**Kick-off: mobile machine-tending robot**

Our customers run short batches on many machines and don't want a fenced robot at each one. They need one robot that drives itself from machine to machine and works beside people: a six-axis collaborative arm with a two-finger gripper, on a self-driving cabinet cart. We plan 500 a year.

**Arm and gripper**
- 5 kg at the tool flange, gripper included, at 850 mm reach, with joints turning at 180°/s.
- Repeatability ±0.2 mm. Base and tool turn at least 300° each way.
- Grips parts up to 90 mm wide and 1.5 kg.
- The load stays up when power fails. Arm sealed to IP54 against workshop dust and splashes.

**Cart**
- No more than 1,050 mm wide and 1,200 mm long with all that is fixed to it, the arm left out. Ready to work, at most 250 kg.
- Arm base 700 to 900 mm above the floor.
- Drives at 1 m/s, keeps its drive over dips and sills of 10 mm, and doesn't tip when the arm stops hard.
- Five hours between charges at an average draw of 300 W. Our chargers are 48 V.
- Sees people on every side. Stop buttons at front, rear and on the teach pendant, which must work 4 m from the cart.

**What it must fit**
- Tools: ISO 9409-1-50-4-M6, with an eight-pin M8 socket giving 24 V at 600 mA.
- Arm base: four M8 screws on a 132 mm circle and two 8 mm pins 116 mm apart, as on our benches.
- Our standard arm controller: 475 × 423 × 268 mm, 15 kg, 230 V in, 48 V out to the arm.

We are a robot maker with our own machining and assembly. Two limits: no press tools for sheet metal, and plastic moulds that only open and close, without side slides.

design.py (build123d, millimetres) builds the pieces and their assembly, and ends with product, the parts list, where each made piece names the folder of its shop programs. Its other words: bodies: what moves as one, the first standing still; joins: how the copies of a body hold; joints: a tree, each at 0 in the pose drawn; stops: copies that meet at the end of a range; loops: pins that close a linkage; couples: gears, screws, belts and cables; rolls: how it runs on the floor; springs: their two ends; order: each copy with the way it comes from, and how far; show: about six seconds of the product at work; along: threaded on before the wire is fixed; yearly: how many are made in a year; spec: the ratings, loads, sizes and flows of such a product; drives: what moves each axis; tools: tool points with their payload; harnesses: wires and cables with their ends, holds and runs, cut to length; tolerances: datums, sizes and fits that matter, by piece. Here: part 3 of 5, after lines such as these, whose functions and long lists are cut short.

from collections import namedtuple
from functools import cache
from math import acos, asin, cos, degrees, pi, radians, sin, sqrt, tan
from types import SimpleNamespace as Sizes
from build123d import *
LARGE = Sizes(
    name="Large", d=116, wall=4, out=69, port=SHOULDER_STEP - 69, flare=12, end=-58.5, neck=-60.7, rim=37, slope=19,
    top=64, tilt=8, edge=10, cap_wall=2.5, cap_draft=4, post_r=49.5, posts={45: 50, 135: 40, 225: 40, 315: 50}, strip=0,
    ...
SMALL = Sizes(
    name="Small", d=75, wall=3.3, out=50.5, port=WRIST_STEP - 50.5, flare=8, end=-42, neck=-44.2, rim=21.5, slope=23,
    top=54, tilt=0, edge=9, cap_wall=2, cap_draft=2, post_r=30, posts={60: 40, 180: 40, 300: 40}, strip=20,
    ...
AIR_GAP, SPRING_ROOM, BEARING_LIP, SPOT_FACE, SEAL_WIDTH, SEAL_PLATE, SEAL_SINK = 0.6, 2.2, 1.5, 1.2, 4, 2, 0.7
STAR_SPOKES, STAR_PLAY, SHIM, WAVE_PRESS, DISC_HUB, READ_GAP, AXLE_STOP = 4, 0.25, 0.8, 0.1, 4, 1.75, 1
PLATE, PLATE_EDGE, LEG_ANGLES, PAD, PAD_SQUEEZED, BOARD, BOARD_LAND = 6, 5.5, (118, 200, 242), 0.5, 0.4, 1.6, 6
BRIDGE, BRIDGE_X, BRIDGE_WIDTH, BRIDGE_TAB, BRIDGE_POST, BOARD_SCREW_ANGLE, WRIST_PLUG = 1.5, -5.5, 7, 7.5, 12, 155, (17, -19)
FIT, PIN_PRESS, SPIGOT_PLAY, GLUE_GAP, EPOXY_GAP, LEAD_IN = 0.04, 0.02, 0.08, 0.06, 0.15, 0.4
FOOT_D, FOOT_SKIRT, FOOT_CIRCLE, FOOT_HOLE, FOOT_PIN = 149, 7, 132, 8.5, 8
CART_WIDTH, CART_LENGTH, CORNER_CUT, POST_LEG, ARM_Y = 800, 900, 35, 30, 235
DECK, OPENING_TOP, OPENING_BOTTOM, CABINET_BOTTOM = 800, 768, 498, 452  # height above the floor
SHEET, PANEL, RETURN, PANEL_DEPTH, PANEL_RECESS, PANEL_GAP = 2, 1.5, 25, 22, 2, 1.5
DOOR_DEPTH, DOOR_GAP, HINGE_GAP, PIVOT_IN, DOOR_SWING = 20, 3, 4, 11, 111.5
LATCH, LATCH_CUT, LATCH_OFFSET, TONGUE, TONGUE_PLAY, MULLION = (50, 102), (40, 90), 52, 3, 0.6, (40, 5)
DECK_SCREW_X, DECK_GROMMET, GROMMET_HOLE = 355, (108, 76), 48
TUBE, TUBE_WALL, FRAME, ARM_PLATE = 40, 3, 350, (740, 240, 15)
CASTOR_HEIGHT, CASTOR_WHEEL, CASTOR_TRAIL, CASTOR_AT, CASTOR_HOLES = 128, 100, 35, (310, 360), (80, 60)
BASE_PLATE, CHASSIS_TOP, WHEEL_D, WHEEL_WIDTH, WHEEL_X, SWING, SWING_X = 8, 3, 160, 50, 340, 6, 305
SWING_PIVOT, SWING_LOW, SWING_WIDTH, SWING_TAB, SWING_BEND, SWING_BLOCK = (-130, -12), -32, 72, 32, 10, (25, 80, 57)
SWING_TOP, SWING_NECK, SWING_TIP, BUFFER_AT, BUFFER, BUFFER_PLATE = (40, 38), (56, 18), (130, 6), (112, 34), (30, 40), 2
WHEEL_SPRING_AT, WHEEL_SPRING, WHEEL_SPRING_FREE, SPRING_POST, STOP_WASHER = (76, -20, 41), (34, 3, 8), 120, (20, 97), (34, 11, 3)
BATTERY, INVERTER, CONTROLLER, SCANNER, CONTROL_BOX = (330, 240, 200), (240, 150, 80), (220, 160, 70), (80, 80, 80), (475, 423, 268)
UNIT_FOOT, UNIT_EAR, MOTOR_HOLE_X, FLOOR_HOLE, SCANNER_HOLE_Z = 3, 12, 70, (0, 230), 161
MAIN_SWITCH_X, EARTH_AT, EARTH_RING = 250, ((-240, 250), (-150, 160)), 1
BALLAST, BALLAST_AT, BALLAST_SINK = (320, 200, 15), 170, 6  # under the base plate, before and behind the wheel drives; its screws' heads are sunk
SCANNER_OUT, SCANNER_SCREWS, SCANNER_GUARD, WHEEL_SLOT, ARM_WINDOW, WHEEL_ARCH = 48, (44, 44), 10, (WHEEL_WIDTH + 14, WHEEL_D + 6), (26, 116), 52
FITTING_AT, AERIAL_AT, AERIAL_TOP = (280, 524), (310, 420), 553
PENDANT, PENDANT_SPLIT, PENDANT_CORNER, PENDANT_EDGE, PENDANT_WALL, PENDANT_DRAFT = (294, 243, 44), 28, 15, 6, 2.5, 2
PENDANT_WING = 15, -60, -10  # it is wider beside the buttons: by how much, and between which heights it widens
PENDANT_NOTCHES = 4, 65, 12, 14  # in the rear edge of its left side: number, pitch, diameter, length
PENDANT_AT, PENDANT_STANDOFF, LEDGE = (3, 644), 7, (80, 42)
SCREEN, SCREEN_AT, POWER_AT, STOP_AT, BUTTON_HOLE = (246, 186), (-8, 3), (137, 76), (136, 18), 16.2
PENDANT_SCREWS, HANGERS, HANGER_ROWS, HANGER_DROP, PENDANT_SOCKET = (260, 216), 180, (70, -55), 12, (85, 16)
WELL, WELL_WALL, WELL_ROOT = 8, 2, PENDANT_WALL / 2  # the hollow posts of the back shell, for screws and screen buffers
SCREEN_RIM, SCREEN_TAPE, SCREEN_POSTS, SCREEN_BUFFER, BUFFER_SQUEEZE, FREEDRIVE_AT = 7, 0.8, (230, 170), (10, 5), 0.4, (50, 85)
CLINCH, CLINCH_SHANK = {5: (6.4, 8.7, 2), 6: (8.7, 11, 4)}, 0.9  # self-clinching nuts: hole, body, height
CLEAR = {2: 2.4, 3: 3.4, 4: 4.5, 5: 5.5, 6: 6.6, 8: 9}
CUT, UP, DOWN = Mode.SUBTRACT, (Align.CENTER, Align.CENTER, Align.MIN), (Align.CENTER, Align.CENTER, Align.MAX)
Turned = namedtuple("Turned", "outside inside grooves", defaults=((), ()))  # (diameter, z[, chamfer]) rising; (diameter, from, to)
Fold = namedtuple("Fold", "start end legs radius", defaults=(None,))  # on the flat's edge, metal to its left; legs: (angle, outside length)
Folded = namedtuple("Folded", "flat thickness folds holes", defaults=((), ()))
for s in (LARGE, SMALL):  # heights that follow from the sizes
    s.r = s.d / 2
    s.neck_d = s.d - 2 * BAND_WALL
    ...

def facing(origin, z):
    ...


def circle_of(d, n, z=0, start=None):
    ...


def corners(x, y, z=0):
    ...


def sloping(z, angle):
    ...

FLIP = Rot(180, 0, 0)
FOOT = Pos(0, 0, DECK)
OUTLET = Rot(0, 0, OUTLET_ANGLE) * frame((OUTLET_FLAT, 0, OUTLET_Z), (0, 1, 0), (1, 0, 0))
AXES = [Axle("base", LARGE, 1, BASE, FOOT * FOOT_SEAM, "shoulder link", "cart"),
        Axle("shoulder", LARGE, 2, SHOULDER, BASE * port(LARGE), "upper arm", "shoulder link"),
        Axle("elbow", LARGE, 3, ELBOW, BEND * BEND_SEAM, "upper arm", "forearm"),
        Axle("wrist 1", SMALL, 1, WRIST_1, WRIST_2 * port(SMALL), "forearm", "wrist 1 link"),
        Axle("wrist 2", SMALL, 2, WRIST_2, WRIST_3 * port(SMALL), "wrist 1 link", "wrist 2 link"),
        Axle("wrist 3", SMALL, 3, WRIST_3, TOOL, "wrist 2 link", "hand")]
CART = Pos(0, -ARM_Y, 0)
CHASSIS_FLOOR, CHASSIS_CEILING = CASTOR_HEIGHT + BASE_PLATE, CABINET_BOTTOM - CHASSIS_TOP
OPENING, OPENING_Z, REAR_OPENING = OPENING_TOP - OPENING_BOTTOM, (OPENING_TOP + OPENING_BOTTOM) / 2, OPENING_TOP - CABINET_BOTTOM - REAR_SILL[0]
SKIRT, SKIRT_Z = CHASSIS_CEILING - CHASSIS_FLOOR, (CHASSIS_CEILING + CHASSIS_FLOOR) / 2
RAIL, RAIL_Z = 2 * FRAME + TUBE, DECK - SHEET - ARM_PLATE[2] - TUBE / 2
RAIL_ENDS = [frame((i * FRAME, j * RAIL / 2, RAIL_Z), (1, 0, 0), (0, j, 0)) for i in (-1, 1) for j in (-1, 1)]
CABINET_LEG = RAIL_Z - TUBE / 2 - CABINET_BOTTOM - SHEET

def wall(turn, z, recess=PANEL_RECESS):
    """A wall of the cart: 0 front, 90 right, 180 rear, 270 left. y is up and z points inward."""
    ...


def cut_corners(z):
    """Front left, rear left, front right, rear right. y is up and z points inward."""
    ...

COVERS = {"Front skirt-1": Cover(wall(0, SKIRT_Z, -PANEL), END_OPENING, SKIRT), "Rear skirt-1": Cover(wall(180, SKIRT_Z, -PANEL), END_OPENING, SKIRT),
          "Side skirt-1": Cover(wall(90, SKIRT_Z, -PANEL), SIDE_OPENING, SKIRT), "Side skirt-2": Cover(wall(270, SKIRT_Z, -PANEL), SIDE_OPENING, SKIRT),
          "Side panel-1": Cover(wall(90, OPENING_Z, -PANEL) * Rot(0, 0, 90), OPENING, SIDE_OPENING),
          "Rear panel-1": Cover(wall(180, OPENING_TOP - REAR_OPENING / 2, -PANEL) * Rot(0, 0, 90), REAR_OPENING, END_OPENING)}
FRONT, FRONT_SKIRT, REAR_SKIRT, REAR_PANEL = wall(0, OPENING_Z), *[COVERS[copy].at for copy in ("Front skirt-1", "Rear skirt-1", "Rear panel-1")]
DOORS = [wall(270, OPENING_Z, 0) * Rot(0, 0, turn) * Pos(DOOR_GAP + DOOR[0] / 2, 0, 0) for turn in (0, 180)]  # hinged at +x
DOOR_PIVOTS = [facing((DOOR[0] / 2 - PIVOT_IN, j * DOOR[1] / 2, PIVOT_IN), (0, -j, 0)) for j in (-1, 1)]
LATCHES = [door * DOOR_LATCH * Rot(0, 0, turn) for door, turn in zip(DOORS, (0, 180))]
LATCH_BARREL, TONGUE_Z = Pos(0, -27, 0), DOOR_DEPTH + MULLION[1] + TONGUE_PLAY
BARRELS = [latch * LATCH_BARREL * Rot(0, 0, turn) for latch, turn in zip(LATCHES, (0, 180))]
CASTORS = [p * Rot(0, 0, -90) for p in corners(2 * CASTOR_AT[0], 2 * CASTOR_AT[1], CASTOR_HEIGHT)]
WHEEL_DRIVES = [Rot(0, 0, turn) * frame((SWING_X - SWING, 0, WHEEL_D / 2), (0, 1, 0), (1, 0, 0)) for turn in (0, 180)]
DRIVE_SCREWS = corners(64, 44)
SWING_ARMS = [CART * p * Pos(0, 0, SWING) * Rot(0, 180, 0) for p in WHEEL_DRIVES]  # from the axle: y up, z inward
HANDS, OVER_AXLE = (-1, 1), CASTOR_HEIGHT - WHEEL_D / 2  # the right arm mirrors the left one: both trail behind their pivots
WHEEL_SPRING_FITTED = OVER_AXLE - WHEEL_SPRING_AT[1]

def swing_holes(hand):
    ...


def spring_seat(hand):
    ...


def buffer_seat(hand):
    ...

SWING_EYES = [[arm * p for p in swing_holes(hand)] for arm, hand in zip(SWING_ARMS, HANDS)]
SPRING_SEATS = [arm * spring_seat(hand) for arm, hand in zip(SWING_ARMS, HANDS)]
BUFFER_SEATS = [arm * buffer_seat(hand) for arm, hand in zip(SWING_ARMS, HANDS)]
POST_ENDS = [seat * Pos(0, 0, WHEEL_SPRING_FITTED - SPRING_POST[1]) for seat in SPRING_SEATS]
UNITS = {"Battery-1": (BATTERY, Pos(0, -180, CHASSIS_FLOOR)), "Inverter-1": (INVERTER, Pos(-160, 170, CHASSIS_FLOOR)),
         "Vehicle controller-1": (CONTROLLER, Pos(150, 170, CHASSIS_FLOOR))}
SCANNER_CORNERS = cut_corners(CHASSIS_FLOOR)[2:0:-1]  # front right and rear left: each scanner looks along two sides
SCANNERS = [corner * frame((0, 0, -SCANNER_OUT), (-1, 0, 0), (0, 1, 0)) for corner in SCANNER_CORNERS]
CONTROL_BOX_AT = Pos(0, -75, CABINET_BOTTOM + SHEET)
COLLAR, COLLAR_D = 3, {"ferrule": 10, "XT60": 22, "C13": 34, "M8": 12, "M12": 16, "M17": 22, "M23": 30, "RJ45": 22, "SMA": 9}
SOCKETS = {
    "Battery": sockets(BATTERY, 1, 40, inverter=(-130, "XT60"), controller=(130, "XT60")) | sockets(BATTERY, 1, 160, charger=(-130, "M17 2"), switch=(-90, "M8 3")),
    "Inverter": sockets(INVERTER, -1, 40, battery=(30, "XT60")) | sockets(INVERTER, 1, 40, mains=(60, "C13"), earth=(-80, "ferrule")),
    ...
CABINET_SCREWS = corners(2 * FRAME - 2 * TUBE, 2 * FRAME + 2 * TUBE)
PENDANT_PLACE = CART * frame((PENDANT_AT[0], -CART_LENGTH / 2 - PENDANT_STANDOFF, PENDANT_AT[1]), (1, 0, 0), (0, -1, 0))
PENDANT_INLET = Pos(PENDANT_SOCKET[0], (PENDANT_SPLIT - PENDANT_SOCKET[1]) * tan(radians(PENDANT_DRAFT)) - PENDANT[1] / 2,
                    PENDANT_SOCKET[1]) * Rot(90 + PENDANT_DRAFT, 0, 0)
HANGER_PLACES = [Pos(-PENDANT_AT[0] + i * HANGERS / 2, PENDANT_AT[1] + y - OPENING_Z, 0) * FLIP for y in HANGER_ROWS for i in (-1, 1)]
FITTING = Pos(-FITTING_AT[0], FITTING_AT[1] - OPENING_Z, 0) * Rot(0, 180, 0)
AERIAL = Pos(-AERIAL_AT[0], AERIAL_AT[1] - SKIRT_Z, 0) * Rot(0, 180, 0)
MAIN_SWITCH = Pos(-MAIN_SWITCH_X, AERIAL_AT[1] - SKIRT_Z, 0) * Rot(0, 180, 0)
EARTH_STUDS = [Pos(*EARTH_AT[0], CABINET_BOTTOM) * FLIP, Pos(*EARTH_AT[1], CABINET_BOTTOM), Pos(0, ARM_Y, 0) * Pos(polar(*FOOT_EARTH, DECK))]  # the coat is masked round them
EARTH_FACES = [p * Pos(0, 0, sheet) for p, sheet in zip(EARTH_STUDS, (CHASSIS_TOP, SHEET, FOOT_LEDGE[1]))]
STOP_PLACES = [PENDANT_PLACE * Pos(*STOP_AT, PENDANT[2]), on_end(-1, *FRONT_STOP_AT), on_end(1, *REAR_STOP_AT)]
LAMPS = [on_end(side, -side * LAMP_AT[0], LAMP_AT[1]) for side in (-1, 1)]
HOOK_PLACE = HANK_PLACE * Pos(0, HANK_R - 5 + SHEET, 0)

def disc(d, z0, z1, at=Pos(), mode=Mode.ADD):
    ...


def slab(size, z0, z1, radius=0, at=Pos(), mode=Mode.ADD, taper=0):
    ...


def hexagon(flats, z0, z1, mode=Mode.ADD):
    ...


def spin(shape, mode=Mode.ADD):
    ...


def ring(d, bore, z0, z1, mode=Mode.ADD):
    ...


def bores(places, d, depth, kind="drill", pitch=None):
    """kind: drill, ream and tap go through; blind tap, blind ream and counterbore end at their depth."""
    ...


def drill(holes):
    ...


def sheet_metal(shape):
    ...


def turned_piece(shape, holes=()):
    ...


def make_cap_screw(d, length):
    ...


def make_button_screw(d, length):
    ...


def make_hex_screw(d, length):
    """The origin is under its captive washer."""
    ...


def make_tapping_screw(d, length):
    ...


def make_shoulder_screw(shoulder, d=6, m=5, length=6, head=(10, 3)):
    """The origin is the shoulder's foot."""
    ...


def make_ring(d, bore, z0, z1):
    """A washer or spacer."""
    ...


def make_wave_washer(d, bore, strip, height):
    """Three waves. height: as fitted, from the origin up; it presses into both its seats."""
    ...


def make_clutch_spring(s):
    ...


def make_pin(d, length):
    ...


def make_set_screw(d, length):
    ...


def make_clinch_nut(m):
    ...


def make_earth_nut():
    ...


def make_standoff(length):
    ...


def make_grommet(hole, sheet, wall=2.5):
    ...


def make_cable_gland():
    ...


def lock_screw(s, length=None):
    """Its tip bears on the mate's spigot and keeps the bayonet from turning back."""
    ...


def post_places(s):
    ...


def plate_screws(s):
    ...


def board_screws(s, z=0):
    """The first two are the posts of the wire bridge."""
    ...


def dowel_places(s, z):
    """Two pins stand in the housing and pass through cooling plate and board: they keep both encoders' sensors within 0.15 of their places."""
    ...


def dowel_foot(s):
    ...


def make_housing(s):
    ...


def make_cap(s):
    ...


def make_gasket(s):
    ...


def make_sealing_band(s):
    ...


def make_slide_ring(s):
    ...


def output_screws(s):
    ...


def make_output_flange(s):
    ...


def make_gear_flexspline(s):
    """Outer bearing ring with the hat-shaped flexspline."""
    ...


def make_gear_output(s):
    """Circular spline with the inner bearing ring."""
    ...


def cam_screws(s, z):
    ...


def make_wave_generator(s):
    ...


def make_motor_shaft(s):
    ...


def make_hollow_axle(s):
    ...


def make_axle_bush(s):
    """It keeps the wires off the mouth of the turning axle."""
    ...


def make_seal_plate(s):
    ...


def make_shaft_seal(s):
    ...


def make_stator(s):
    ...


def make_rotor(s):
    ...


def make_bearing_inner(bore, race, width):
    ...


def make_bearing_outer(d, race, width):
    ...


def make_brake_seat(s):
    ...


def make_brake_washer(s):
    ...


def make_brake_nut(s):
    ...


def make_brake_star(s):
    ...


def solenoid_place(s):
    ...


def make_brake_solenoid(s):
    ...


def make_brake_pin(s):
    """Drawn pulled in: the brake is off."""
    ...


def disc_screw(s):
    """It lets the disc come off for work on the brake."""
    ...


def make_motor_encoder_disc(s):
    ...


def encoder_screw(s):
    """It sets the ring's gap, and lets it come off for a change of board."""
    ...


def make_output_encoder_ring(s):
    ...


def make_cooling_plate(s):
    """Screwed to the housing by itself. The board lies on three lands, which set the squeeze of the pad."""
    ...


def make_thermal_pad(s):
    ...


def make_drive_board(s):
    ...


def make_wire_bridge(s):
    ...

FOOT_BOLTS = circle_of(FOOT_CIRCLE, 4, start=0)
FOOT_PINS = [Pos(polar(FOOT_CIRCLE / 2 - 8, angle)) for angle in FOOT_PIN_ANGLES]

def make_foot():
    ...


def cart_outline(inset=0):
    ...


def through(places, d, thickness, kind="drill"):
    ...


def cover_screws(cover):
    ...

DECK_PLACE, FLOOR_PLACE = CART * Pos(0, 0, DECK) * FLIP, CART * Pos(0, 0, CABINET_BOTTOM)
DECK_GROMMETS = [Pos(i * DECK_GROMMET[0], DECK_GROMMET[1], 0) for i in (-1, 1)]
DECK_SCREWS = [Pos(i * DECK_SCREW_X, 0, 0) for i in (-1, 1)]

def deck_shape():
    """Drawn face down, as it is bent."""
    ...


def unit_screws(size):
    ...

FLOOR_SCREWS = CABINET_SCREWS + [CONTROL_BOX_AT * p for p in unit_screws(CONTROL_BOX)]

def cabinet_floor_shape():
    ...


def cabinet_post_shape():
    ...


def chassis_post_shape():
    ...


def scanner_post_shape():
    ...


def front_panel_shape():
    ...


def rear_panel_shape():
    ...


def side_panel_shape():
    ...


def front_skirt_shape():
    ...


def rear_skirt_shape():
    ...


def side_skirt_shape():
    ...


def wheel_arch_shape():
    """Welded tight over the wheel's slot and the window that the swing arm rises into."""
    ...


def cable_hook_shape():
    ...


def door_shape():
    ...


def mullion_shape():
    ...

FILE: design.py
def pendant_bracket_shape():
    """The pendant stands on its ledge; four studs in keyholes hold it against their spacers."""
    low, high, half = PENDANT_AT[1] - PENDANT[1] / 2 - OPENING_Z + SHEET, HANGER_PLACES[0].position.Y + 12, HANGERS / 2 + 12
    with BuildSketch() as flat:
        with Locations((PENDANT_AT[0], 0)):
            Polygon((-LEDGE[0] / 2, low), (LEDGE[0] / 2, low), (half, low + 40), (half, high), (-half, high), (-half, low + 40), align=None)
        fillet(flat.vertices().group_by(Axis.Y)[-1], 6)
    return Folded(flat.sketch, SHEET, [Fold((PENDANT_AT[0] - LEDGE[0] / 2, low), (PENDANT_AT[0] + LEDGE[0] / 2, low), [(90, LEDGE[1])])],
                  through([Rot(0, 180, 0) * p for p in HANGER_PLACES], 5.2, SHEET))


def arm_plate_shape():
    t = ARM_PLATE[2]
    with BuildSketch() as flat:
        RectangleRounded(*ARM_PLATE[:2], 8)
        with Locations(*DECK_GROMMETS):
            Circle(GROMMET_HOLE / 2 + 5, mode=CUT)
    return Folded(flat.sketch, t, (), through(FOOT_BOLTS + DECK_SCREWS, 8, t, "tap") + through(FOOT_PINS, FOOT_PIN - PIN_PRESS, t, "ream"))


def chassis_top_shape():
    outline = cart_outline(1)
    with BuildSketch() as flat:
        add(outline)
        with Locations((0, CONTROL_BOX_AT.position.Y)):
            RectangleRounded(420, 460, 30, mode=CUT)
        with Locations(FLOOR_HOLE):
            Circle(GROMMET_HOLE / 2 + 10, mode=CUT)
    return Folded(flat.sketch, CHASSIS_TOP, (), through(FLOOR_SCREWS, CLINCH[6][0], CHASSIS_TOP) + through(EARTH_STUDS[:1], 5, CHASSIS_TOP))


CASTOR_SCREWS = [c * p * FLIP for c in CASTORS for p in corners(*CASTOR_HOLES, -3)]
UNIT_SCREWS = [at * p for size, at in UNITS.values() for p in unit_screws(size)]
SCANNER_BOLTS = [CART.inverse() * place * p * FLIP for place in SCANNERS for p in corners(*SCANNER_SCREWS, -BASE_PLATE)]
MOTOR_HOLES = [Pos(i * MOTOR_HOLE_X, 0, CASTOR_HEIGHT) for i in (1, -1)]
BALLAST_PLACES = [Pos(0, j * BALLAST_AT, CASTOR_HEIGHT) * FLIP for j in (-1, 1)]
BALLAST_CORNERS = corners(BALLAST[0] - 40, BALLAST[1] - 40, BALLAST[2])
BALLAST_SCREWS = [place * p * Pos(0, 0, -BALLAST_SINK) for place in BALLAST_PLACES for p in BALLAST_CORNERS]


def base_plate_shape():
    outline = cart_outline()
    with BuildSketch() as flat:
        add(outline)
        for place in SCANNERS:  # tongues that stand out beyond the scanners and guard them
            with Locations(Pos(0, ARM_Y, -CHASSIS_FLOOR) * place * Pos(0, SCANNER_OUT, 0)):
                SlotCenterToCenter(2 * SCANNER_OUT, SCANNER[0] + 2 * SCANNER_GUARD, rotation=90)
        with GridLocations(2 * WHEEL_X, 0, 2, 1):
            RectangleRounded(*WHEEL_SLOT, 6, mode=CUT)
        with GridLocations(2 * WHEEL_X - WHEEL_SLOT[0], 0, 2, 1):
            RectangleRounded(2 * ARM_WINDOW[0], ARM_WINDOW[1], 6, mode=CUT)
    return Folded(flat.sketch, BASE_PLATE, (), through(MOTOR_HOLES, GROMMET_HOLE, BASE_PLATE) + through(UNIT_SCREWS + BALLAST_SCREWS, 6, BASE_PLATE, "tap")
                  + through(CASTOR_SCREWS, 8, BASE_PLATE, "tap") + through(SCANNER_BOLTS, CLEAR[6], BASE_PLATE))


def swing_arm_shape(hand):
    """This arm and its spring press the driven wheel down with 340 N: 220 N when it has fallen 13 mm, and 460 N when it has risen 14 and meets the buffer."""
    (pivot, eye), (shoulder, top), seat = SWING_PIVOT, SWING_TOP, WHEEL_SPRING_AT[1] + SWING_BEND
    tail, neck, tip = pivot - SWING_TAB, SWING_NECK[0], SWING_TIP[0]

    def handed(*points):
        return [(hand * x, y) for x, y in points][::hand]

    with BuildSketch() as flat:
        Polygon(*handed((tail, SWING_LOW), (neck - 2 * SWING, SWING_LOW), (neck - SWING, seat), (tip, seat), SWING_TIP, SWING_NECK, SWING_TOP, (-shoulder, top),
                        (tail, eye + 22)), align=None)
        SlotCenterPoint((0, SWING_LOW), (0, 0), 42, mode=CUT)
    fork = Fold(*handed((tail, SWING_LOW), (pivot + SWING_TAB, SWING_LOW)), [(90, SWING_WIDTH), (90, eye + 18 - SWING_LOW + SWING_BEND + SWING)], SWING_BEND)
    ledge = Fold(*handed((neck, seat), (tip, seat)), [(90, WHEEL_SPRING_AT[2] + 20)], SWING_BEND)
    return Folded(flat.sketch, SWING, [fork, ledge],
                  through(DRIVE_SCREWS, 6, SWING, "tap") + bores(swing_holes(hand), 12, SWING, "ream")
                  + bores([spring_seat(hand)], SPRING_POST[0] + 6, SWING) + bores([buffer_seat(hand)], CLEAR[8], SWING))


def swing_range():
    """Down until the ledge lies on the stop washer, and up until the buffer meets the base plate."""
    top = Vector(BUFFER_AT[0] + BUFFER[0] / 2, WHEEL_SPRING_AT[1] + BUFFER[1]) - Vector(SWING_PIVOT)
    rim = Vector(WHEEL_SPRING_AT[0] + STOP_WASHER[0] / 2, OVER_AXLE - SPRING_POST[1]) - Vector(SWING_PIVOT)
    ledge = WHEEL_SPRING_AT[1] - SWING - SWING_PIVOT[1]
    return [round(degrees(asin(high / arm.length) - asin(low / arm.length)), 2) for arm, low, high in ((rim, ledge, rim.Y), (top, top.Y, OVER_AXLE - SWING_PIVOT[1]))]


BUFFER_INSERT = Turned([(BUFFER[0], 0), (BUFFER[0], BUFFER_PLATE), (12.5, BUFFER_PLATE), (12.5, 9)])
BUFFER_HOLES = bores([FLIP], 8, 8, "tap")


def make_buffer_plate():
    return turned_piece(BUFFER_INSERT, BUFFER_HOLES)


def make_swing_buffer():
    with BuildPart() as buffer:
        disc(BUFFER[0], BUFFER_PLATE, BUFFER[1])
        spin(BUFFER_INSERT, CUT)
    return buffer.part


def make_ballast_plate():
    with BuildPart() as plate:
        slab(BALLAST, 0, BALLAST[2], 8)
        drill(bores(BALLAST_CORNERS, CLEAR[6], BALLAST[2]) + bores(BALLAST_CORNERS, 11, BALLAST_SINK, "counterbore"))
    return plate.part


def pivot_block_holes():
    return bores([FLIP, Pos(0, 0, SWING_BLOCK[2])], 8, 16, "blind tap")


def make_pivot_block():
    with BuildPart() as block:
        slab(SWING_BLOCK, 0, SWING_BLOCK[2], at=Pos(0, OVER_AXLE - SWING_PIVOT[1] - SWING_BLOCK[1] / 2, 0))
        drill(pivot_block_holes())
    return block.part


SPRING_POST_HOLES = bores([FLIP], 10, 20, "blind tap")


def make_spring_post():
    return turned_piece(Turned([(SPRING_POST[0], 0), SPRING_POST]), SPRING_POST_HOLES)


def make_wheel_spring():
    with BuildPart() as spring:
        ring(WHEEL_SPRING[0], WHEEL_SPRING[0] - 2 * WHEEL_SPRING[1], 0, WHEEL_SPRING_FITTED)
    return spring.part


def make_swing_bush():
    return turned_piece(Turned([(18, -SWING - 1), (18, -SWING), (12.08, -SWING), (12.08, -0.5), (11.6, 0)], [(10.06, -SWING - 1), (10.06, 0)]))


def make_deck():
    return sheet_metal(deck_shape())


def make_cabinet_floor():
    return sheet_metal(cabinet_floor_shape())


def make_cabinet_post():
    return sheet_metal(cabinet_post_shape())


def make_chassis_post():
    return sheet_metal(chassis_post_shape())


def make_front_panel():
    return sheet_metal(front_panel_shape())


def make_rear_panel():
    return sheet_metal(rear_panel_shape())


def make_side_panel():
    return sheet_metal(side_panel_shape())


def make_front_skirt():
    return sheet_metal(front_skirt_shape())


def make_rear_skirt():
    return sheet_metal(rear_skirt_shape())


def make_side_skirt():
    return sheet_metal(side_skirt_shape())


def make_door():
    return sheet_metal(door_shape())


def make_mullion():
    return sheet_metal(mullion_shape())


def make_pendant_bracket():
    return sheet_metal(pendant_bracket_shape())


def make_arm_plate():
    return sheet_metal(arm_plate_shape())


def make_chassis_top():
    return sheet_metal(chassis_top_shape())


def make_base_plate():
    return sheet_metal(base_plate_shape())


def make_swing_arm(hand):
    return sheet_metal(swing_arm_shape(hand))


def make_scanner_post():
    return sheet_metal(scanner_post_shape())


def make_wheel_arch():
    return sheet_metal(wheel_arch_shape())


def make_cable_hook():
    return sheet_metal(cable_hook_shape())


def make_frame_tube(length):
    with BuildPart() as tube:
        slab((TUBE, TUBE), 0, length, 2 * TUBE_WALL)
        slab((TUBE - 2 * TUBE_WALL,) * 2, 0, length, TUBE_WALL, mode=CUT)
    return tube.part


def make_tube_plug():
    with BuildPart() as plug:
        slab((TUBE, TUBE), 0, 3, 2 * TUBE_WALL)
        slab((TUBE - 2 * TUBE_WALL + 0.1,) * 2, -12, 0, TUBE_WALL)
        slab((TUBE - 2 * TUBE_WALL - 4,) * 2, -12, 0, 1, mode=CUT)
    return plug.part


def make_latch():
    with BuildPart() as latch:
        slab(LATCH, -3, 0, 6)
        fillet(latch.faces().sort_by(Axis.Z)[0].edges(), 1.5)
        slab((LATCH_CUT[0] - 0.3, LATCH_CUT[1] - 0.3), 0, TONGUE_Z - 0.05, 1)
        slab((20, LATCH_CUT[1] + 1.4), PANEL + 0.3, 7, taper=10)  # barbs
        slab((28, 80), -3, -1.5, 3, mode=CUT)  # flush pull above the barrel
        slab((25, 52), -2.8, -1.5, 2, Pos(0, 12, 0))
        disc(14.1, -2, 30, LATCH_BARREL, CUT)
    return latch.part


def make_latch_barrel():
    with BuildPart() as barrel:
        spin(Turned([(19, -3), (19, -1.55), (14, -1.55), (14, TONGUE_Z)]))
        slab((8, 8), TONGUE_Z, TONGUE_Z + TONGUE - 0.2)
        slab((2, 12), -3, -2, mode=CUT)
        disc(4, TONGUE_Z - 7, TONGUE_Z + TONGUE, mode=CUT)
    return barrel.part


def make_latch_tongue():
    with BuildPart() as tongue:
        slab((49, 18), 0, TONGUE, 5, Pos(-15.5, 0, 0))
        slab((8.1, 8.1), 0, TONGUE, mode=CUT)
    return tongue.part


def make_pivot_bush():
    return turned_piece(Turned([(13, 0.3 - DOOR_GAP), (13, 0), (7.8, 0), (7.8, PANEL + 0.3), (8.7, PANEL + 0.3), (7.7, PANEL + 2)],
                               [(6.1, 0.3 - DOOR_GAP), (6.1, PANEL + 2)]))


def make_castor_plate():
    with BuildPart() as plate:
        slab((100, 85), -3, 0, 8)
        spin(Turned([(24, -19), (24, -16.1), (16, -16.1), (16, -10), (66, -10), (66, -3)]))
        drill(bores(corners(*CASTOR_HOLES), CLEAR[8], 3))
    return plate.part


CASTOR_AXLE = facing((-CASTOR_TRAIL, 0, CASTOR_WHEEL / 2 - CASTOR_HEIGHT), (0, 1, 0))


def make_castor_fork():
    axle = CASTOR_WHEEL / 2 - CASTOR_HEIGHT
    with BuildPart() as fork:
        with BuildSketch(Plane.XZ) as leg:
            Polygon((-26, -13), (-CASTOR_TRAIL - 16, axle - 12), (-CASTOR_TRAIL + 10, axle - 12), (26, -13), align=None)
            fillet(leg.vertices().group_by(Axis.Y)[0], 8)
        extrude(amount=22, both=True)
        slab((150, 38), -CASTOR_HEIGHT, 0, mode=CUT)
        ring(70, 16.1, -16, -10.05)
        disc(12, -25, 25, CASTOR_AXLE)
    return fork.part


def make_castor_wheel():
    return turned_piece(Turned([(26, -18.8), (26, -8), (76, -8), (80, -16), (CASTOR_WHEEL, -16, 3), (CASTOR_WHEEL, 16, 3), (80, 16), (76, 8), (26, 8), (26, 18.8)],
                               [(12.1, -18.8), (12.1, 18.8)]))


def make_wheel_motor():
    with BuildPart() as motor:
        spin(Turned([(52, -150), (56, -148), (56, 0), (40, 0), (40, 25), (90, 25), (90, 55)]))
        slab((80, 62), -8, 0, 6)
        drill(bores(DRIVE_SCREWS, CLEAR[6], 8))
    return motor.part


def make_drive_wheel():
    near = WHEEL_X - WHEEL_WIDTH / 2 - SWING_X + SWING
    far = near + WHEEL_WIDTH
    return turned_piece(Turned([(WHEEL_D - 8, near), (WHEEL_D, near + 4), (WHEEL_D, far - 4), (WHEEL_D - 8, far)],
                               [(40.1, near), (40.1, 24.9), (90.1, 24.9), (90.1, 55.1), (0, 55.1), (0, far - 4), (120, far - 4), (126, far)]))


def unit_foot(size):
    slab((size[0] + 4 * UNIT_EAR, size[1]), 0, UNIT_FOOT, 6)
    drill(bores(unit_screws(size), CLEAR[6], UNIT_FOOT))


def unit_sockets(name):
    for place, kind in SOCKETS[name].values():
        disc(COLLAR_D[kind.split()[0]], 0, COLLAR, place)
        disc(COLLAR_D[kind.split()[0]] - 3, COLLAR - 1, COLLAR, place, CUT)


def make_battery():
    with BuildPart() as battery:
        unit_foot(BATTERY)
        slab(BATTERY, UNIT_FOOT, BATTERY[2], 10)
        fillet(battery.faces().sort_by(Axis.Z)[-1].edges(), 5)
        unit_sockets("Battery")
    return battery.part


def make_finned_unit(name, size):
    with BuildPart() as unit:
        unit_foot(size)
        slab(size, UNIT_FOOT, size[2], 6)
        with Locations((0, 0, size[2])):
            with GridLocations(0, 10, 1, 5):
                Box(size[0], 6, 16, mode=CUT)
        unit_sockets(name)
    return unit.part


SCANNER_HOLES = bores([p * FLIP for p in corners(*SCANNER_SCREWS)], 6, 10, "tap")

def make_laser_scanner():
    with BuildPart() as scanner:
        with BuildSketch() as outline:
            Rectangle(*SCANNER[:2])
            fillet(outline.vertices().group_by(Axis.Y)[0], 36)
            fillet(outline.vertices().group_by(Axis.Y)[-1], 8)
        extrude(amount=45)
        drill(SCANNER_HOLES)
        spin(Turned([(58, 45), (72, SCANNER[2] - 6), (76, SCANNER[2] - 6), (74, SCANNER[2])]))
        unit_sockets("Laser scanner")
    return scanner.part


def make_control_box():
    """It lies on its back, the door up and the sockets toward the arm."""
    width, height, depth = CONTROL_BOX
    with BuildPart() as box:
        unit_foot(CONTROL_BOX)
        slab(CONTROL_BOX, UNIT_FOOT, depth - 22, 8)
        slab((width - 8, height - 8), depth - 22, depth - 19, 6)
        slab(CONTROL_BOX, depth - 19, depth, 8)
        slab((150, 70), depth / 2 - 12, depth / 2 + 12, 16, Pos(0, -height / 2, 0))  # handle
        slab((110, 22), depth / 2 - 12, depth / 2 + 12, 0, Pos(0, -height / 2 - 11, 0), CUT)
        with Locations(*[(i * width / 2, 0, depth / 2 + 14 * k) for i in (-1, 1) for k in range(-4, 5)]):  # filter grilles
            Box(8, 130, 7, mode=CUT)
        unit_sockets("Control box")
    return box.part


def make_panel_nut(d, thickness=4):
    with BuildPart() as nut:
        hexagon(d + 4, -thickness, 0)
        disc(d, -thickness, 0, mode=CUT)
    return nut.part


AERIAL_ROD = (42, 48.5)  # beside and before its hole


def make_aerial():
    with BuildPart() as aerial:
        spin(Turned([(16, -10), (16, 0), (22, 0), (22, 10)]))
        reach = Vector(AERIAL_ROD[0], 0, AERIAL_ROD[1] - 6)
        disc(12, 0, reach.length, facing((0, 0, 6), reach))
        with Locations(facing((AERIAL_ROD[0], 0, AERIAL_ROD[1]), (0, 1, 0))):
            Sphere(9)
            Cone(7, 4, AERIAL_TOP - AERIAL_AT[1], align=UP)
        fillet(aerial.edges().sort_by(Axis.Y)[-1], 3)
    return aerial.part


def make_charging_socket():
    return turned_piece(Turned([(16, -10), (16, 0), (24, 0), (24, 3), (19, 3), (19, 14)]))


def make_main_switch():
    with BuildPart() as switch:
        spin(Turned([(15, -26), (15, -10), (16, -10), (16, 0), (22, 0), (20, 8)]))
        slab((2, 9), 5, 8, mode=CUT)
    return switch.part


def make_warning_lamp():
    return turned_piece(Turned([(15, -26), (15, -10), (16, -10), (16, 0), (30, 0), (30, 8), (24, 16), (12, 20)]))


FITTING_OUT, FITTING_DROP = 21, 42


def make_cable_fitting():
    with BuildPart() as fitting:
        spin(Turned([(25, -12), (25, 0), (48, 0), (48, 6), (42, 10), (28, 10), (28, FITTING_OUT)]))
        with Locations((0, 0, FITTING_OUT)):
            Sphere(15)
        disc(24, 0, FITTING_DROP - 12, facing((0, 0, FITTING_OUT), (0, -1, 0)))
        disc(15, 0, FITTING_DROP, facing((0, 0, FITTING_OUT), (0, -1, 0)))
    return fitting.part


# ================================================================ Teach pendant
def pendant_form(depth, hand, inset=0):
    """Half of the case, from the parting at z = 0 up to its face. hand: the side of the buttons."""
    x, y, (wing, low, high) = PENDANT[0] / 2 - inset, PENDANT[1] / 2 - inset, PENDANT_WING
    with BuildPart() as form:
        with BuildSketch() as outline:
            Polygon(*[(hand * u, v) for u, v in ((-x, -y), (x, -y), (x, low), (x + wing, high), (x + wing, y), (-x, y))][::hand], align=None)
            fillet(outline.vertices(), PENDANT_CORNER - inset)
        extrude(amount=depth - inset, taper=PENDANT_DRAFT)
        fillet(form.faces().sort_by(Axis.Z)[-1].edges(), PENDANT_EDGE - inset)
    return form.part


def tapered_pins(places, d, z0, z1, draft, mode=Mode.ADD):
    with Locations(*[p * Pos(0, 0, z0) for p in places]):
        Cone(d / 2, d / 2 + (z1 - z0) * tan(radians(draft)), z1 - z0, align=UP, mode=mode)


def flared_pins(places, d, z0, z1, tip, root):
    """Cuts pins with a degree of draft. tip, root: the radii at z0, and where they run into the face at z1."""
    top = d / 2 + (z1 - z0) * tan(radians(1))
    for place in places:
        with BuildSketch(Plane(place * Plane.XZ.location)) as section:
            Polygon((0, z0), (d / 2, z0), (top, z1), (top + root + 1, z1), (top + root + 1, z1 + 1), (0, z1 + 1), align=None)
            for corner, radius in (((d / 2, z0), tip), ((top, z1), root)):
                fillet(section.vertices().sort_by_distance(corner)[0], radius)
        revolve(section.sketch, place.z_axis, mode=CUT)


PENDANT_FRONT = PENDANT[2] - PENDANT_SPLIT
BEZEL = PENDANT_FRONT - PENDANT_WALL
SCREEN_DEPTH = 9
POST_TOP = SCREEN_BUFFER[1] - BUFFER_SQUEEZE - (BEZEL - SCREEN_TAPE - SCREEN_DEPTH)
BUFFER_PLACES = [Pos(-SCREEN_AT[0], SCREEN_AT[1], 0) * p for p in corners(*SCREEN_POSTS)]  # on the back shell; they press the screen on the bezel
FREEDRIVE = Pos(-FREEDRIVE_AT[0], FREEDRIVE_AT[1], 0)


def pendant_front_forms():
    """Its outside with the windows, and its inside with the screw bosses."""
    outer, inner = pendant_form(PENDANT_FRONT, 1), pendant_form(PENDANT_FRONT, 1, PENDANT_WALL)
    with BuildPart() as skin:
        add(outer)
        slab(SCREEN, BEZEL, PENDANT_FRONT, 2, Pos(SCREEN_AT), CUT, taper=-30)
        tapered_pins([Pos(POWER_AT), Pos(STOP_AT)], BUTTON_HOLE, BEZEL, PENDANT_FRONT, 1, CUT)
    with BuildPart() as room:
        add(inner)
        tapered_pins(corners(*PENDANT_SCREWS), 7, 0, BEZEL, 1, CUT)
        tapered_pins(corners(*PENDANT_SCREWS), 2.8, 0, BEZEL - 2, -0.5)
    return skin.part, room.part


def pendant_back_forms():
    """Its outside with screw wells and keyholes, and its inside."""
    outer, inner, floor = pendant_form(PENDANT_SPLIT, -1), pendant_form(PENDANT_SPLIT, -1, PENDANT_WALL), PENDANT_SPLIT - PENDANT_WALL
    with BuildPart() as skin:
        add(outer)
        flared_pins(corners(*PENDANT_SCREWS), WELL, PENDANT_WALL, PENDANT_SPLIT, 0.4, WELL_ROOT + WELL_WALL)  # the floor stays flat under the screw's head
        tapered_pins(corners(*PENDANT_SCREWS), 4, 0, PENDANT_WALL, 1, CUT)
        flared_pins(BUFFER_PLACES, WELL, POST_TOP + PENDANT_WALL, PENDANT_SPLIT, WELL_ROOT, WELL_ROOT + WELL_WALL)
        count, pitch, notch, length = PENDANT_NOTCHES
        tapered_pins([Pos((PENDANT[0] + notch) / 2 - 1.6, (k - (count - 1) / 2) * pitch, 0) for k in range(count)], notch, PENDANT_SPLIT - length, PENDANT_SPLIT, 1, CUT)
        tapered_pins([FREEDRIVE], BUTTON_HOLE, floor, PENDANT_SPLIT, 1, CUT)
        with BuildSketch(Plane.XY.offset(floor)):
            with Locations(*[(i * HANGERS / 2, y - HANGER_DROP) for y in HANGER_ROWS for i in (-1, 1)]):
                Circle(5.6)
                SlotCenterPoint((0, HANGER_DROP / 2), (0, HANGER_DROP - 0.2), 6.4)
        extrude(amount=PENDANT_WALL, mode=CUT)
    with BuildPart() as room:
        add(inner)
        flared_pins(corners(*PENDANT_SCREWS), WELL + 2 * WELL_WALL, 0, floor, WELL_WALL, WELL_ROOT)
        flared_pins(BUFFER_PLACES, WELL + 2 * WELL_WALL, POST_TOP, floor, 0.8, WELL_ROOT)  # the top stays flat under the buffer
    return skin.part, room.part


PENDANT_BACK_PLACE = Pos(0, 0, PENDANT_SPLIT) * Rot(0, 180, 0)
FREEDRIVE_PLACE = PENDANT_PLACE * PENDANT_BACK_PLACE * FREEDRIVE * Pos(0, 0, PENDANT_SPLIT)
PENDANT_BACK_HOLES = bores([PENDANT_BACK_PLACE.inverse() * PENDANT_INLET], 12.2, PENDANT_WALL + 0.2)


def pendant_shell(forms, holes=()):
    with BuildPart() as shell:
        add(forms[0])
        add(forms[1], mode=CUT)
        drill(holes)
    return shell.part


def make_pendant_front():
    return pendant_shell(pendant_front_forms())


def make_pendant_back():
    return pendant_shell(pendant_back_forms(), PENDANT_BACK_HOLES)


def screen_tape_shape():
    with BuildSketch() as flat:
        RectangleRounded(*[size + 2 * SCREEN_RIM for size in SCREEN], 2)
        RectangleRounded(*SCREEN, 2, mode=CUT)
    return Folded(flat.sketch, SCREEN_TAPE)


def make_screen_tape():
    return sheet_metal(screen_tape_shape())


def make_touch_screen():
    with BuildPart() as screen:
        slab([size + 2 * SCREEN_RIM for size in SCREEN], -SCREEN_DEPTH, 0, 2)
        slab((120, 90), -24, -SCREEN_DEPTH, 3)  # its controller
    return screen.part


def make_screen_buffer():
    d, height = SCREEN_BUFFER
    return turned_piece(Turned([(d, 0), (d - 1, height)]))


def make_stop_switch():
    with BuildPart() as switch:
        spin(Turned([(15, -26), (15, -10), (16, -10), (16, 0), (38, 0), (38, 8), (30, 13)]))
        disc(12.1, -8, 13, mode=CUT)
        disc(14.1, -8, -2, mode=CUT)
    return switch.part


def make_stop_mushroom():
    with BuildPart() as head:
        spin(Turned([(14, -4), (14, -2), (12, -2), (12, 17), (38, 17), (38, 26), (33, 30), (20, 31.5)]))
        disc(3, 17, 30, circle_of(39.5, 18), CUT)
    return head.part


def make_power_button():
    return turned_piece(Turned([(15, -20), (15, -10), (16, -10), (16, 0), (23, 0), (21, 2), (17, 2), (17, 1.5), (16, 1.5), (15, 3)]))


def make_pendant_socket():
    return turned_piece(Turned([(12, -9), (12, 0), (17, 0), (17, 12), (13, 16), (9, 36)]))


# ================================================================ Assembly
def joints_of(s):
    return [axle for axle in AXES if axle.s is s]


def in_joints(s, piece, places=(Pos(),)):
    return [axle.at * p * piece for axle in joints_of(s) for p in places]


def at_seams(s, piece, places=(Pos(),)):
    return [axle.seam * p * piece for axle in joints_of(s) for p in places]


def at(places, piece, parent=Pos()):
    return [parent * p * piece for p in places]


def lifted(*heights):
    return [Pos(0, 0, z) for z in heights]


def standoffs(s, length):
    return [p for p, tall in post_places(s) if tall == length]


def cap_screws(s):
    return [p * Pos(0, 0, length + s.cap_wall) for p, length in post_places(s)]


def seam_screws(s):
    return [p * Rot(0, 0, 30) for p in circle_of(s.seam_circle, s.n, s.flange)]


def bearing_seats(s):
    return lifted(s.front_bearing, s.deck[0])


def brake_washers(s):
    return lifted(s.star - SHIM, s.star + s.star_t)


def brake_springs(s):
    return lifted(*[s.clutch + k * s.clutch_spring[2] for k in range(s.clutch_spring[1])])


if __name__ == "__main__":
    L, S = LARGE, SMALL
    swing_eyes = SWING_EYES[0] + SWING_EYES[1]
    door_pivots = [door * p for door in DOORS for p in DOOR_PIVOTS]
    pendant_face = PENDANT_PLACE * Pos(0, 0, PENDANT[2])
    assembly = Compound(children=[
        CART * Pos(0, 0, CASTOR_HEIGHT) * make_base_plate(),  # Base plate-1
        *at(corners(2 * FRAME, 2 * FRAME, CHASSIS_FLOOR), make_frame_tube(SKIRT), CART),  # Chassis leg
        *at(cut_corners(SKIRT_Z)[::3], make_chassis_post()),  # Chassis corner post
        *at([p * Pos(0, SKIRT / 2, 0) for p in SCANNER_CORNERS], make_scanner_post()),  # Scanner corner post
        *at([Pos(i * (WHEEL_X - ARM_WINDOW[0] / 2), 0, CHASSIS_FLOOR + WHEEL_ARCH) * FLIP for i in (1, -1)], make_wheel_arch(), CART),  # Wheel arch
        CART * Pos(0, 0, CHASSIS_CEILING) * make_chassis_top(),  # Chassis top-1
        *at([Pos(p.position.X, p.position.Y, CHASSIS_CEILING) * FLIP for p in FLOOR_SCREWS], make_clinch_nut(6), CART),  # Chassis nut
        *at(EARTH_STUDS, make_pin(5, 12), CART),  # Earth stud
        *at([p * Pos(0, 0, EARTH_RING) for p in EARTH_FACES], make_earth_nut(), CART),  # Earth nut
        FRONT_SKIRT * make_front_skirt(),  # Front skirt-1
        HOOK_PLACE * make_cable_hook(),  # Cable hook-1
        REAR_SKIRT * make_rear_skirt(),  # Rear skirt-1
        *at([COVERS[f"Side skirt-{k}"].at for k in (1, 2)], make_side_skirt()),  # Side skirt
        *at(CASTORS, make_castor_plate(), CART),  # Castor plate
        *at(CASTORS, make_castor_fork(), CART),  # Castor fork
        *at([p * CASTOR_AXLE for p in CASTORS], make_castor_wheel(), CART),  # Castor wheel
        *at(CASTOR_SCREWS, make_cap_screw(8, 12), CART),  # Castor screw
        *at([eye * Pos(0, 0, -(SWING_WIDTH + SWING_BLOCK[2]) / 2) for _, eye in SWING_EYES], make_pivot_block()),  # Pivot block
        *at(POST_ENDS, make_spring_post()),  # Spring post
        *at(SPRING_SEATS, make_wheel_spring()),  # Wheel spring
        SWING_ARMS[0] * make_swing_arm(HANDS[0]),  # Right swing arm-1
        SWING_ARMS[1] * make_swing_arm(HANDS[1]),  # Swing arm-1
        *at(swing_eyes, make_swing_bush()),  # Swing bush
        *at([p * Pos(0, 0, (SWING_BLOCK[2] - SWING_WIDTH) / 2) for p in swing_eyes], make_shoulder_screw(10, 10, 8, 13, (16, 7))),  # Swing screw
        *at([p * FLIP for p in POST_ENDS], make_ring(*STOP_WASHER[:2], 0, STOP_WASHER[2])),  # Stop washer
        *at([p * FLIP * Pos(0, 0, STOP_WASHER[2]) for p in POST_ENDS], make_button_screw(10, 20)),  # Post screw
        *at(BUFFER_SEATS, make_buffer_plate()),  # Buffer plate
        *at(BUFFER_SEATS, make_swing_buffer()),  # Swing buffer
        *at([p * Pos(0, 0, -SWING) * FLIP for p in BUFFER_SEATS], make_button_screw(8, 12)),  # Buffer screw
        *at(WHEEL_DRIVES, make_wheel_motor(), CART),  # Wheel motor
        *at(WHEEL_DRIVES, make_drive_wheel(), CART),  # Drive wheel
        *at([w * p * Pos(0, 0, -8) * FLIP for w in WHEEL_DRIVES for p in DRIVE_SCREWS], make_cap_screw(6, 16), CART),  # Wheel motor screw
        *at(BALLAST_PLACES, make_ballast_plate(), CART),  # Ballast plate
        *at(BALLAST_SCREWS, make_cap_screw(6, 16), CART),  # Ballast screw
        CART * UNITS["Battery-1"][1] * make_battery(),  # Battery-1
        CART * UNITS["Inverter-1"][1] * make_finned_unit("Inverter", INVERTER),  # Inverter-1
        CART * UNITS["Vehicle controller-1"][1] * make_finned_unit("Vehicle controller", CONTROLLER),  # Vehicle controller-1
        *at(SCANNERS, make_laser_scanner()),  # Laser scanner
        *at(SCANNER_BOLTS, make_cap_screw(6, 16), CART),  # Scanner screw
        *at(UNIT_SCREWS, make_cap_screw(6, 10), CART),  # Unit screw
        *at(MOTOR_HOLES, make_grommet(GROMMET_HOLE, BASE_PLATE), CART),  # Base grommet
        *at([p * Pos(0, SCANNER_HOLE_Z - CHASSIS_FLOOR, 0) for p in SCANNER_CORNERS], make_grommet(25, SHEET, 4)),  # Skirt grommet
        *at(LAMPS, make_warning_lamp()),  # Warning lamp
        FRONT_SKIRT * AERIAL * make_aerial(),  # Aerial-1
        REAR_SKIRT * AERIAL * make_charging_socket(),  # Charging socket-1
        REAR_SKIRT * MAIN_SWITCH * make_main_switch(),  # Main switch-1
        *at([p * Pos(0, 0, -PANEL) for p in (FRONT_SKIRT * AERIAL, REAR_SKIRT * AERIAL, REAR_SKIRT * MAIN_SWITCH, *LAMPS, *STOP_PLACES[1:])], make_panel_nut(16)),  # Skirt nut
        FLOOR_PLACE * make_cabinet_floor(),  # Cabinet floor-1
        *at(corners(2 * FRAME, 2 * FRAME, CABINET_BOTTOM + SHEET), make_frame_tube(CABINET_LEG), CART),  # Cabinet leg
        *at([facing((i * FRAME, -FRAME - TUBE / 2, RAIL_Z), (0, 1, 0)) for i in (-1, 1)], make_frame_tube(RAIL), CART),  # Frame rail
        *at(RAIL_ENDS, make_tube_plug(), CART),  # Tube plug
        Pos(0, 0, RAIL_Z + TUBE / 2) * make_arm_plate(),  # Arm plate-1
        *at(cut_corners(OPENING_Z), make_cabinet_post()),  # Cabinet corner post
        DECK_PLACE * make_deck(),  # Deck-1
        wall(270, OPENING_Z, DOOR_DEPTH) * make_mullion(),  # Mullion-1
        *at(DECK_SCREWS, make_button_screw(8, 16), FOOT),  # Deck screw
        *at([FOOT * p * FLIP for p in DECK_GROMMETS] + [CART * Pos(*FLOOR_HOLE, CABINET_BOTTOM)], make_grommet(GROMMET_HOLE, SHEET)),  # Cabinet grommet
        *at([p * Pos(0, 0, CABINET_BOTTOM + SHEET) for p in CABINET_SCREWS], make_cap_screw(6, 10), CART),  # Cabinet screw
        CART * CONTROL_BOX_AT * make_control_box(),  # Control box-1
        *at(unit_screws(CONTROL_BOX), make_cap_screw(6, 12), CART * CONTROL_BOX_AT),  # Control box screw
        FRONT * make_front_panel(),  # Front panel-1
        COVERS["Rear panel-1"].at * make_rear_panel(),  # Rear panel-1
        COVERS["Side panel-1"].at * make_side_panel(),  # Side panel-1
        *at([cover.at * p for cover in COVERS.values() for p in cover_screws(cover)], make_tapping_screw(4.2, 9.5)),  # Panel screw
        *at(DOORS, make_door()),  # Door
        *at(LATCHES, make_latch()),  # Latch
        *at(BARRELS, make_latch_barrel()),  # Latch barrel
        *at([p * Pos(0, 0, TONGUE_Z) for p in BARRELS], make_latch_tongue()),  # Latch tongue
        *at([p * Pos(0, 0, TONGUE_Z + TONGUE) for p in BARRELS], make_ring(12, 4.3, 0, 1)),  # Tongue washer
        *at([p * Pos(0, 0, TONGUE_Z + TONGUE + 1) for p in BARRELS], make_cap_screw(4, 10)),  # Tongue screw
        *at(door_pivots, make_pivot_bush()),  # Pivot bush
        *at([p * Pos(0, 0, CLINCH_SHANK - SHEET - DOOR_GAP) for p in door_pivots], make_shoulder_screw(8)),  # Pivot screw
        *at([p * Pos(0, 0, -DOOR_GAP - SHEET) * FLIP for p in door_pivots], make_clinch_nut(5)),  # Pivot nut
        *at([p * Pos(0, 0, -PANEL) * FLIP for p in HANGER_PLACES], make_clinch_nut(5), FRONT),  # Hanger nut
        FRONT * Rot(0, 180, 0) * make_pendant_bracket(),  # Pendant bracket-1
        *at(HANGER_PLACES, make_shoulder_screw(10), FRONT * Pos(0, 0, -SHEET)),  # Hanger stud
        *at(HANGER_PLACES, make_ring(15, 6.2, 0, PENDANT_STANDOFF), FRONT * Pos(0, 0, -SHEET)),  # Hanger spacer
        FRONT * FITTING * make_cable_fitting(),  # Cable fitting-1
        FRONT * FITTING * Pos(0, 0, -PANEL) * make_panel_nut(25),  # Fitting nut-1
        PENDANT_PLACE * Pos(0, 0, PENDANT_SPLIT) * make_pendant_front(),  # Pendant front-1
        PENDANT_PLACE * PENDANT_BACK_PLACE * make_pendant_back(),  # Pendant back-1
        *at(corners(*PENDANT_SCREWS, PENDANT_WALL), make_tapping_screw(3.5, 13), PENDANT_PLACE * PENDANT_BACK_PLACE),  # Pendant screw
        pendant_face * Pos(*SCREEN_AT, -PENDANT_WALL - SCREEN_TAPE) * make_screen_tape(),  # Screen tape-1
        pendant_face * Pos(*SCREEN_AT, -PENDANT_WALL - SCREEN_TAPE) * make_touch_screen(),  # Touch screen-1
        *at([p * Pos(0, 0, POST_TOP) * FLIP for p in BUFFER_PLACES], make_screen_buffer(), PENDANT_PLACE * PENDANT_BACK_PLACE),  # Screen buffer
        *at(STOP_PLACES, make_stop_switch()),  # Emergency stop switch
        *at(STOP_PLACES, make_stop_mushroom()),  # Emergency stop button
        pendant_face * Pos(POWER_AT) * make_power_button(),  # Power button-1
        FREEDRIVE_PLACE * make_power_button(),  # Freedrive button-1
        *at([p * Pos(0, 0, -PENDANT_WALL) for p in (STOP_PLACES[0], pendant_face * Pos(POWER_AT), FREEDRIVE_PLACE)], make_panel_nut(16)),  # Button nut
        PENDANT_PLACE * PENDANT_INLET * make_pendant_socket(),  # Pendant socket-1
        PENDANT_PLACE * PENDANT_INLET * Pos(0, 0, -PENDANT_WALL) * make_panel_nut(12, 3),  # Pendant socket nut-1
        FOOT * make_foot(),  # Foot-1
        *at(FOOT_BOLTS, make_cap_screw(8, 25), FOOT * Pos(0, 0, FOOT_SKIRT)),  # Foot bolt
        *at(FOOT_PINS, make_pin(FOOT_PIN, 20), FOOT * Pos(0, 0, -14)),  # Foot pin
        FOOT * OUTLET * make_cable_gland(),  # Cable gland-1
        *in_joints(L, make_housing(L)),  # Large housing
        *in_joints(L, make_cap(L)),  # Large cap
        *in_joints(L, make_gasket(L), [sloping(L.rim, L.slope).location]),  # Large cap gasket
        *in_joints(L, make_button_screw(3, 8), cap_screws(L)),  # Large cap screw
        *in_joints(L, make_standoff(40), standoffs(L, 40)),  # Large standoff
        *in_joints(L, make_stator(L)),  # Large stator
        *in_joints(L, make_rotor(L)),  # Large rotor
        *in_joints(L, make_motor_shaft(L)),  # Large motor shaft
        *in_joints(L, make_bearing_inner(L.journal, L.race_d, L.bearing_w), bearing_seats(L)),  # Large bearing inner ring
        *in_joints(L, make_bearing_outer(L.bearing_d, L.race_d, L.bearing_w), bearing_seats(L)),  # Large bearing outer ring
        *in_joints(L, make_wave_washer(L.bearing_d - 0.3, L.race_d + 2, L.spring_strip, SPRING_ROOM), lifted(L.spring)),  # Large wave spring
        *in_joints(L, make_wave_generator(L)),  # Large wave generator
        *in_joints(L, make_cap_screw(*L.cam_screw), cam_screws(L, L.cam[0] + L.cam_screw[0])),  # Large cam screw
        *in_joints(L, make_gear_flexspline(L)),  # Large gear flexspline
        *in_joints(L, make_cap_screw(L.m, L.gear_screw), [p * FLIP for p in circle_of(L.gear_circle, L.n, L.gear[1] - L.gear_ring)]),  # Large gear screw
        *at_seams(L, make_gear_output(L), lifted(L.out)),  # Large gear output
        *at_seams(L, make_output_flange(L)),  # Large output flange
        *at_seams(L, make_cap_screw(L.m, L.output_screw), output_screws(L)),  # Large output screw
        *at_seams(L, make_hollow_axle(L)),  # Large hollow axle
        *at_seams(L, make_hex_screw(L.m, L.seam_screw), seam_screws(L)),  # Large seam screw
        *at_seams(L, make_cap_screw(*L.lock), [lock_screw(L)]),  # Large lock screw
        *at_seams(L, make_sealing_band(L)),  # Large sealing band
        *at_seams(L, make_slide_ring(L), lifted(L.flange)),  # Large slide ring
        *at_seams(L, make_axle_bush(L), lifted(L.out + L.axle_end)),  # Large axle bush
        *in_joints(L, make_seal_plate(L), lifted(L.gear[1] + SEAL_SINK)),  # Large seal plate
        *in_joints(L, make_shaft_seal(L), lifted(L.gear[1] + SEAL_SINK)),  # Large shaft seal
        *in_joints(L, make_brake_seat(L)),  # Large brake seat
        *in_joints(L, make_brake_washer(L), brake_washers(L)),  # Large brake washer
        *in_joints(L, make_brake_nut(L), lifted(L.nut)),  # Large brake nut
        *in_joints(L, make_clutch_spring(L), brake_springs(L)),  # Large brake spring
        *in_joints(L, make_brake_star(L), lifted(L.star)),  # Large brake star
        *in_joints(L, make_brake_solenoid(L), [solenoid_place(L)]),  # Large brake solenoid
        *in_joints(L, make_brake_pin(L), [solenoid_place(L)]),  # Large brake pin
        *in_joints(L, make_motor_encoder_disc(L)),  # Large motor encoder disc
        *in_joints(L, make_set_screw(2, 3), [disc_screw(L)]),  # Large disc screw
        *in_joints(L, make_output_encoder_ring(L)),  # Large output encoder ring
        *in_joints(L, make_set_screw(2, 3), [encoder_screw(L)]),  # Large encoder screw
        *in_joints(L, make_pin(*L.dowel), dowel_places(L, dowel_foot(L))),  # Large board dowel
        *in_joints(L, make_cooling_plate(L)),  # Large cooling plate
        *in_joints(L, make_thermal_pad(L), lifted(L.plate)),  # Large thermal pad
        *in_joints(L, make_drive_board(L), lifted(L.board)),  # Large drive board
        *in_joints(L, make_cap_screw(L.m, L.plate_screw), plate_screws(L)),  # Large plate screw
        *in_joints(L, make_standoff(BRIDGE_POST), board_screws(L, L.board + BOARD)[:2]),  # Large bridge post
        *in_joints(L, make_wire_bridge(L), lifted(L.bridge)),  # Large wire bridge
        *in_joints(L, make_button_screw(3, 8), board_screws(L, L.board + BOARD)[2:] + board_screws(L, L.bridge + BRIDGE)[:2]),  # Large board screw
        *in_joints(S, make_housing(S)),  # Small housing
        *in_joints(S, make_cap(S)),  # Small cap
        *in_joints(S, make_gasket(S), [sloping(S.rim, S.slope).location]),  # Small cap gasket
        *in_joints(S, make_button_screw(3, 8), cap_screws(S)),  # Small cap screw
        *in_joints(S, make_standoff(40), standoffs(S, 40)),  # Small standoff
        *in_joints(S, make_stator(S)),  # Small stator
        *in_joints(S, make_rotor(S)),  # Small rotor
        *in_joints(S, make_motor_shaft(S)),  # Small motor shaft
        *in_joints(S, make_bearing_inner(S.journal, S.race_d, S.bearing_w), bearing_seats(S)),  # Small bearing inner ring
        *in_joints(S, make_bearing_outer(S.bearing_d, S.race_d, S.bearing_w), bearing_seats(S)),  # Small bearing outer ring
        *in_joints(S, make_wave_washer(S.bearing_d - 0.3, S.race_d + 2, S.spring_strip, SPRING_ROOM), lifted(S.spring)),  # Small wave spring
        *in_joints(S, make_wave_generator(S)),  # Small wave generator
        *in_joints(S, make_cap_screw(*S.cam_screw), cam_screws(S, S.cam[0] + S.cam_screw[0])),  # Small cam screw
        *in_joints(S, make_gear_flexspline(S)),  # Small gear flexspline
        *in_joints(S, make_cap_screw(S.m, S.gear_screw), [p * FLIP for p in circle_of(S.gear_circle, S.n, S.gear[1] - S.gear_ring)]),  # Small gear screw
        *at_seams(S, make_gear_output(S), lifted(S.out)),  # Small gear output
        *at_seams(S, make_output_flange(S)),  # Small output flange
        *at_seams(S, make_cap_screw(S.m, S.output_screw), output_screws(S)),  # Small output screw
        *at_seams(S, make_hollow_axle(S)),  # Small hollow axle
        *at_seams(S, make_hex_screw(S.m, S.seam_screw), seam_screws(S)),  # Small seam screw
        *at_seams(S, make_cap_screw(*S.lock), [lock_screw(S)]),  # Small lock screw
        *at_seams(S, make_sealing_band(S)),  # Small sealing band
        *at_seams(S, make_slide_ring(S), lifted(S.flange)),  # Small slide ring

        *at_seams(S, make_axle_bush(S), lifted(S.out + S.axle_end)),  # Small axle bush
        *in_joints(S, make_seal_plate(S), lifted(S.gear[1] + SEAL_SINK)),  # Small seal plate
        *in_joints(S, make_shaft_seal(S), lifted(S.gear[1] + SEAL_SINK)),  # Small shaft seal
        *in_joints(S, make_brake_seat(S)),  # Small brake seat
        *in_joints(S, make_brake_washer(S), brake_washers(S)),  # Small brake washer
        *in_joints(S, make_brake_nut(S), lifted(S.nut)),  # Small brake nut
        *in_joints(S, make_clutch_spring(S), brake_springs(S)),  # Small brake spring
        *in_joints(S, make_brake_star(S), lifted(S.star)),  # Small brake star
        *in_joints(S, make_brake_solenoid(S), [solenoid_place(S)]),  # Small brake solenoid
        *in_joints(S, make_brake_pin(S), [solenoid_place(S)]),  # Small brake pin
        *in_joints(S, make_motor_encoder_disc(S)),  # Small motor encoder disc
        *in_joints(S, make_set_screw(2, 3), [disc_screw(S)]),  # Small disc screw
        *in_joints(S, make_output_encoder_ring(S)),  # Small output encoder ring
        *in_joints(S, make_set_screw(2, 3), [encoder_screw(S)]),  # Small encoder screw
        *in_joints(S, make_pin(*S.dowel), dowel_places(S, dowel_foot(S))),  # Small board dowel
        *in_joints(S, make_cooling_plate(S)),  # Small cooling plate
        *in_joints(S, make_thermal_pad(S), lifted(S.plate)),  # Small thermal pad
        *in_joints(S, make_drive_board(S), lifted(S.board)),  # Small drive board
        *in_joints(S, make_cap_screw(S.m, S.plate_screw), plate_screws(S)),  # Small plate screw
        *in_joints(S, make_standoff(BRIDGE_POST), board_screws(S, S.board + BOARD)[:2]),  # Small bridge post
        *in_joints(S, make_wire_bridge(S), lifted(S.bridge)),  # Small wire bridge
        *in_joints(S, make_button_screw(3, 8), board_screws(S, S.board + BOARD)[2:] + board_screws(S, S.bridge + BRIDGE)[:2]),  # Small board screw
        *in_joints(L, make_standoff(50), standoffs(L, 50)),  # Large long standoff
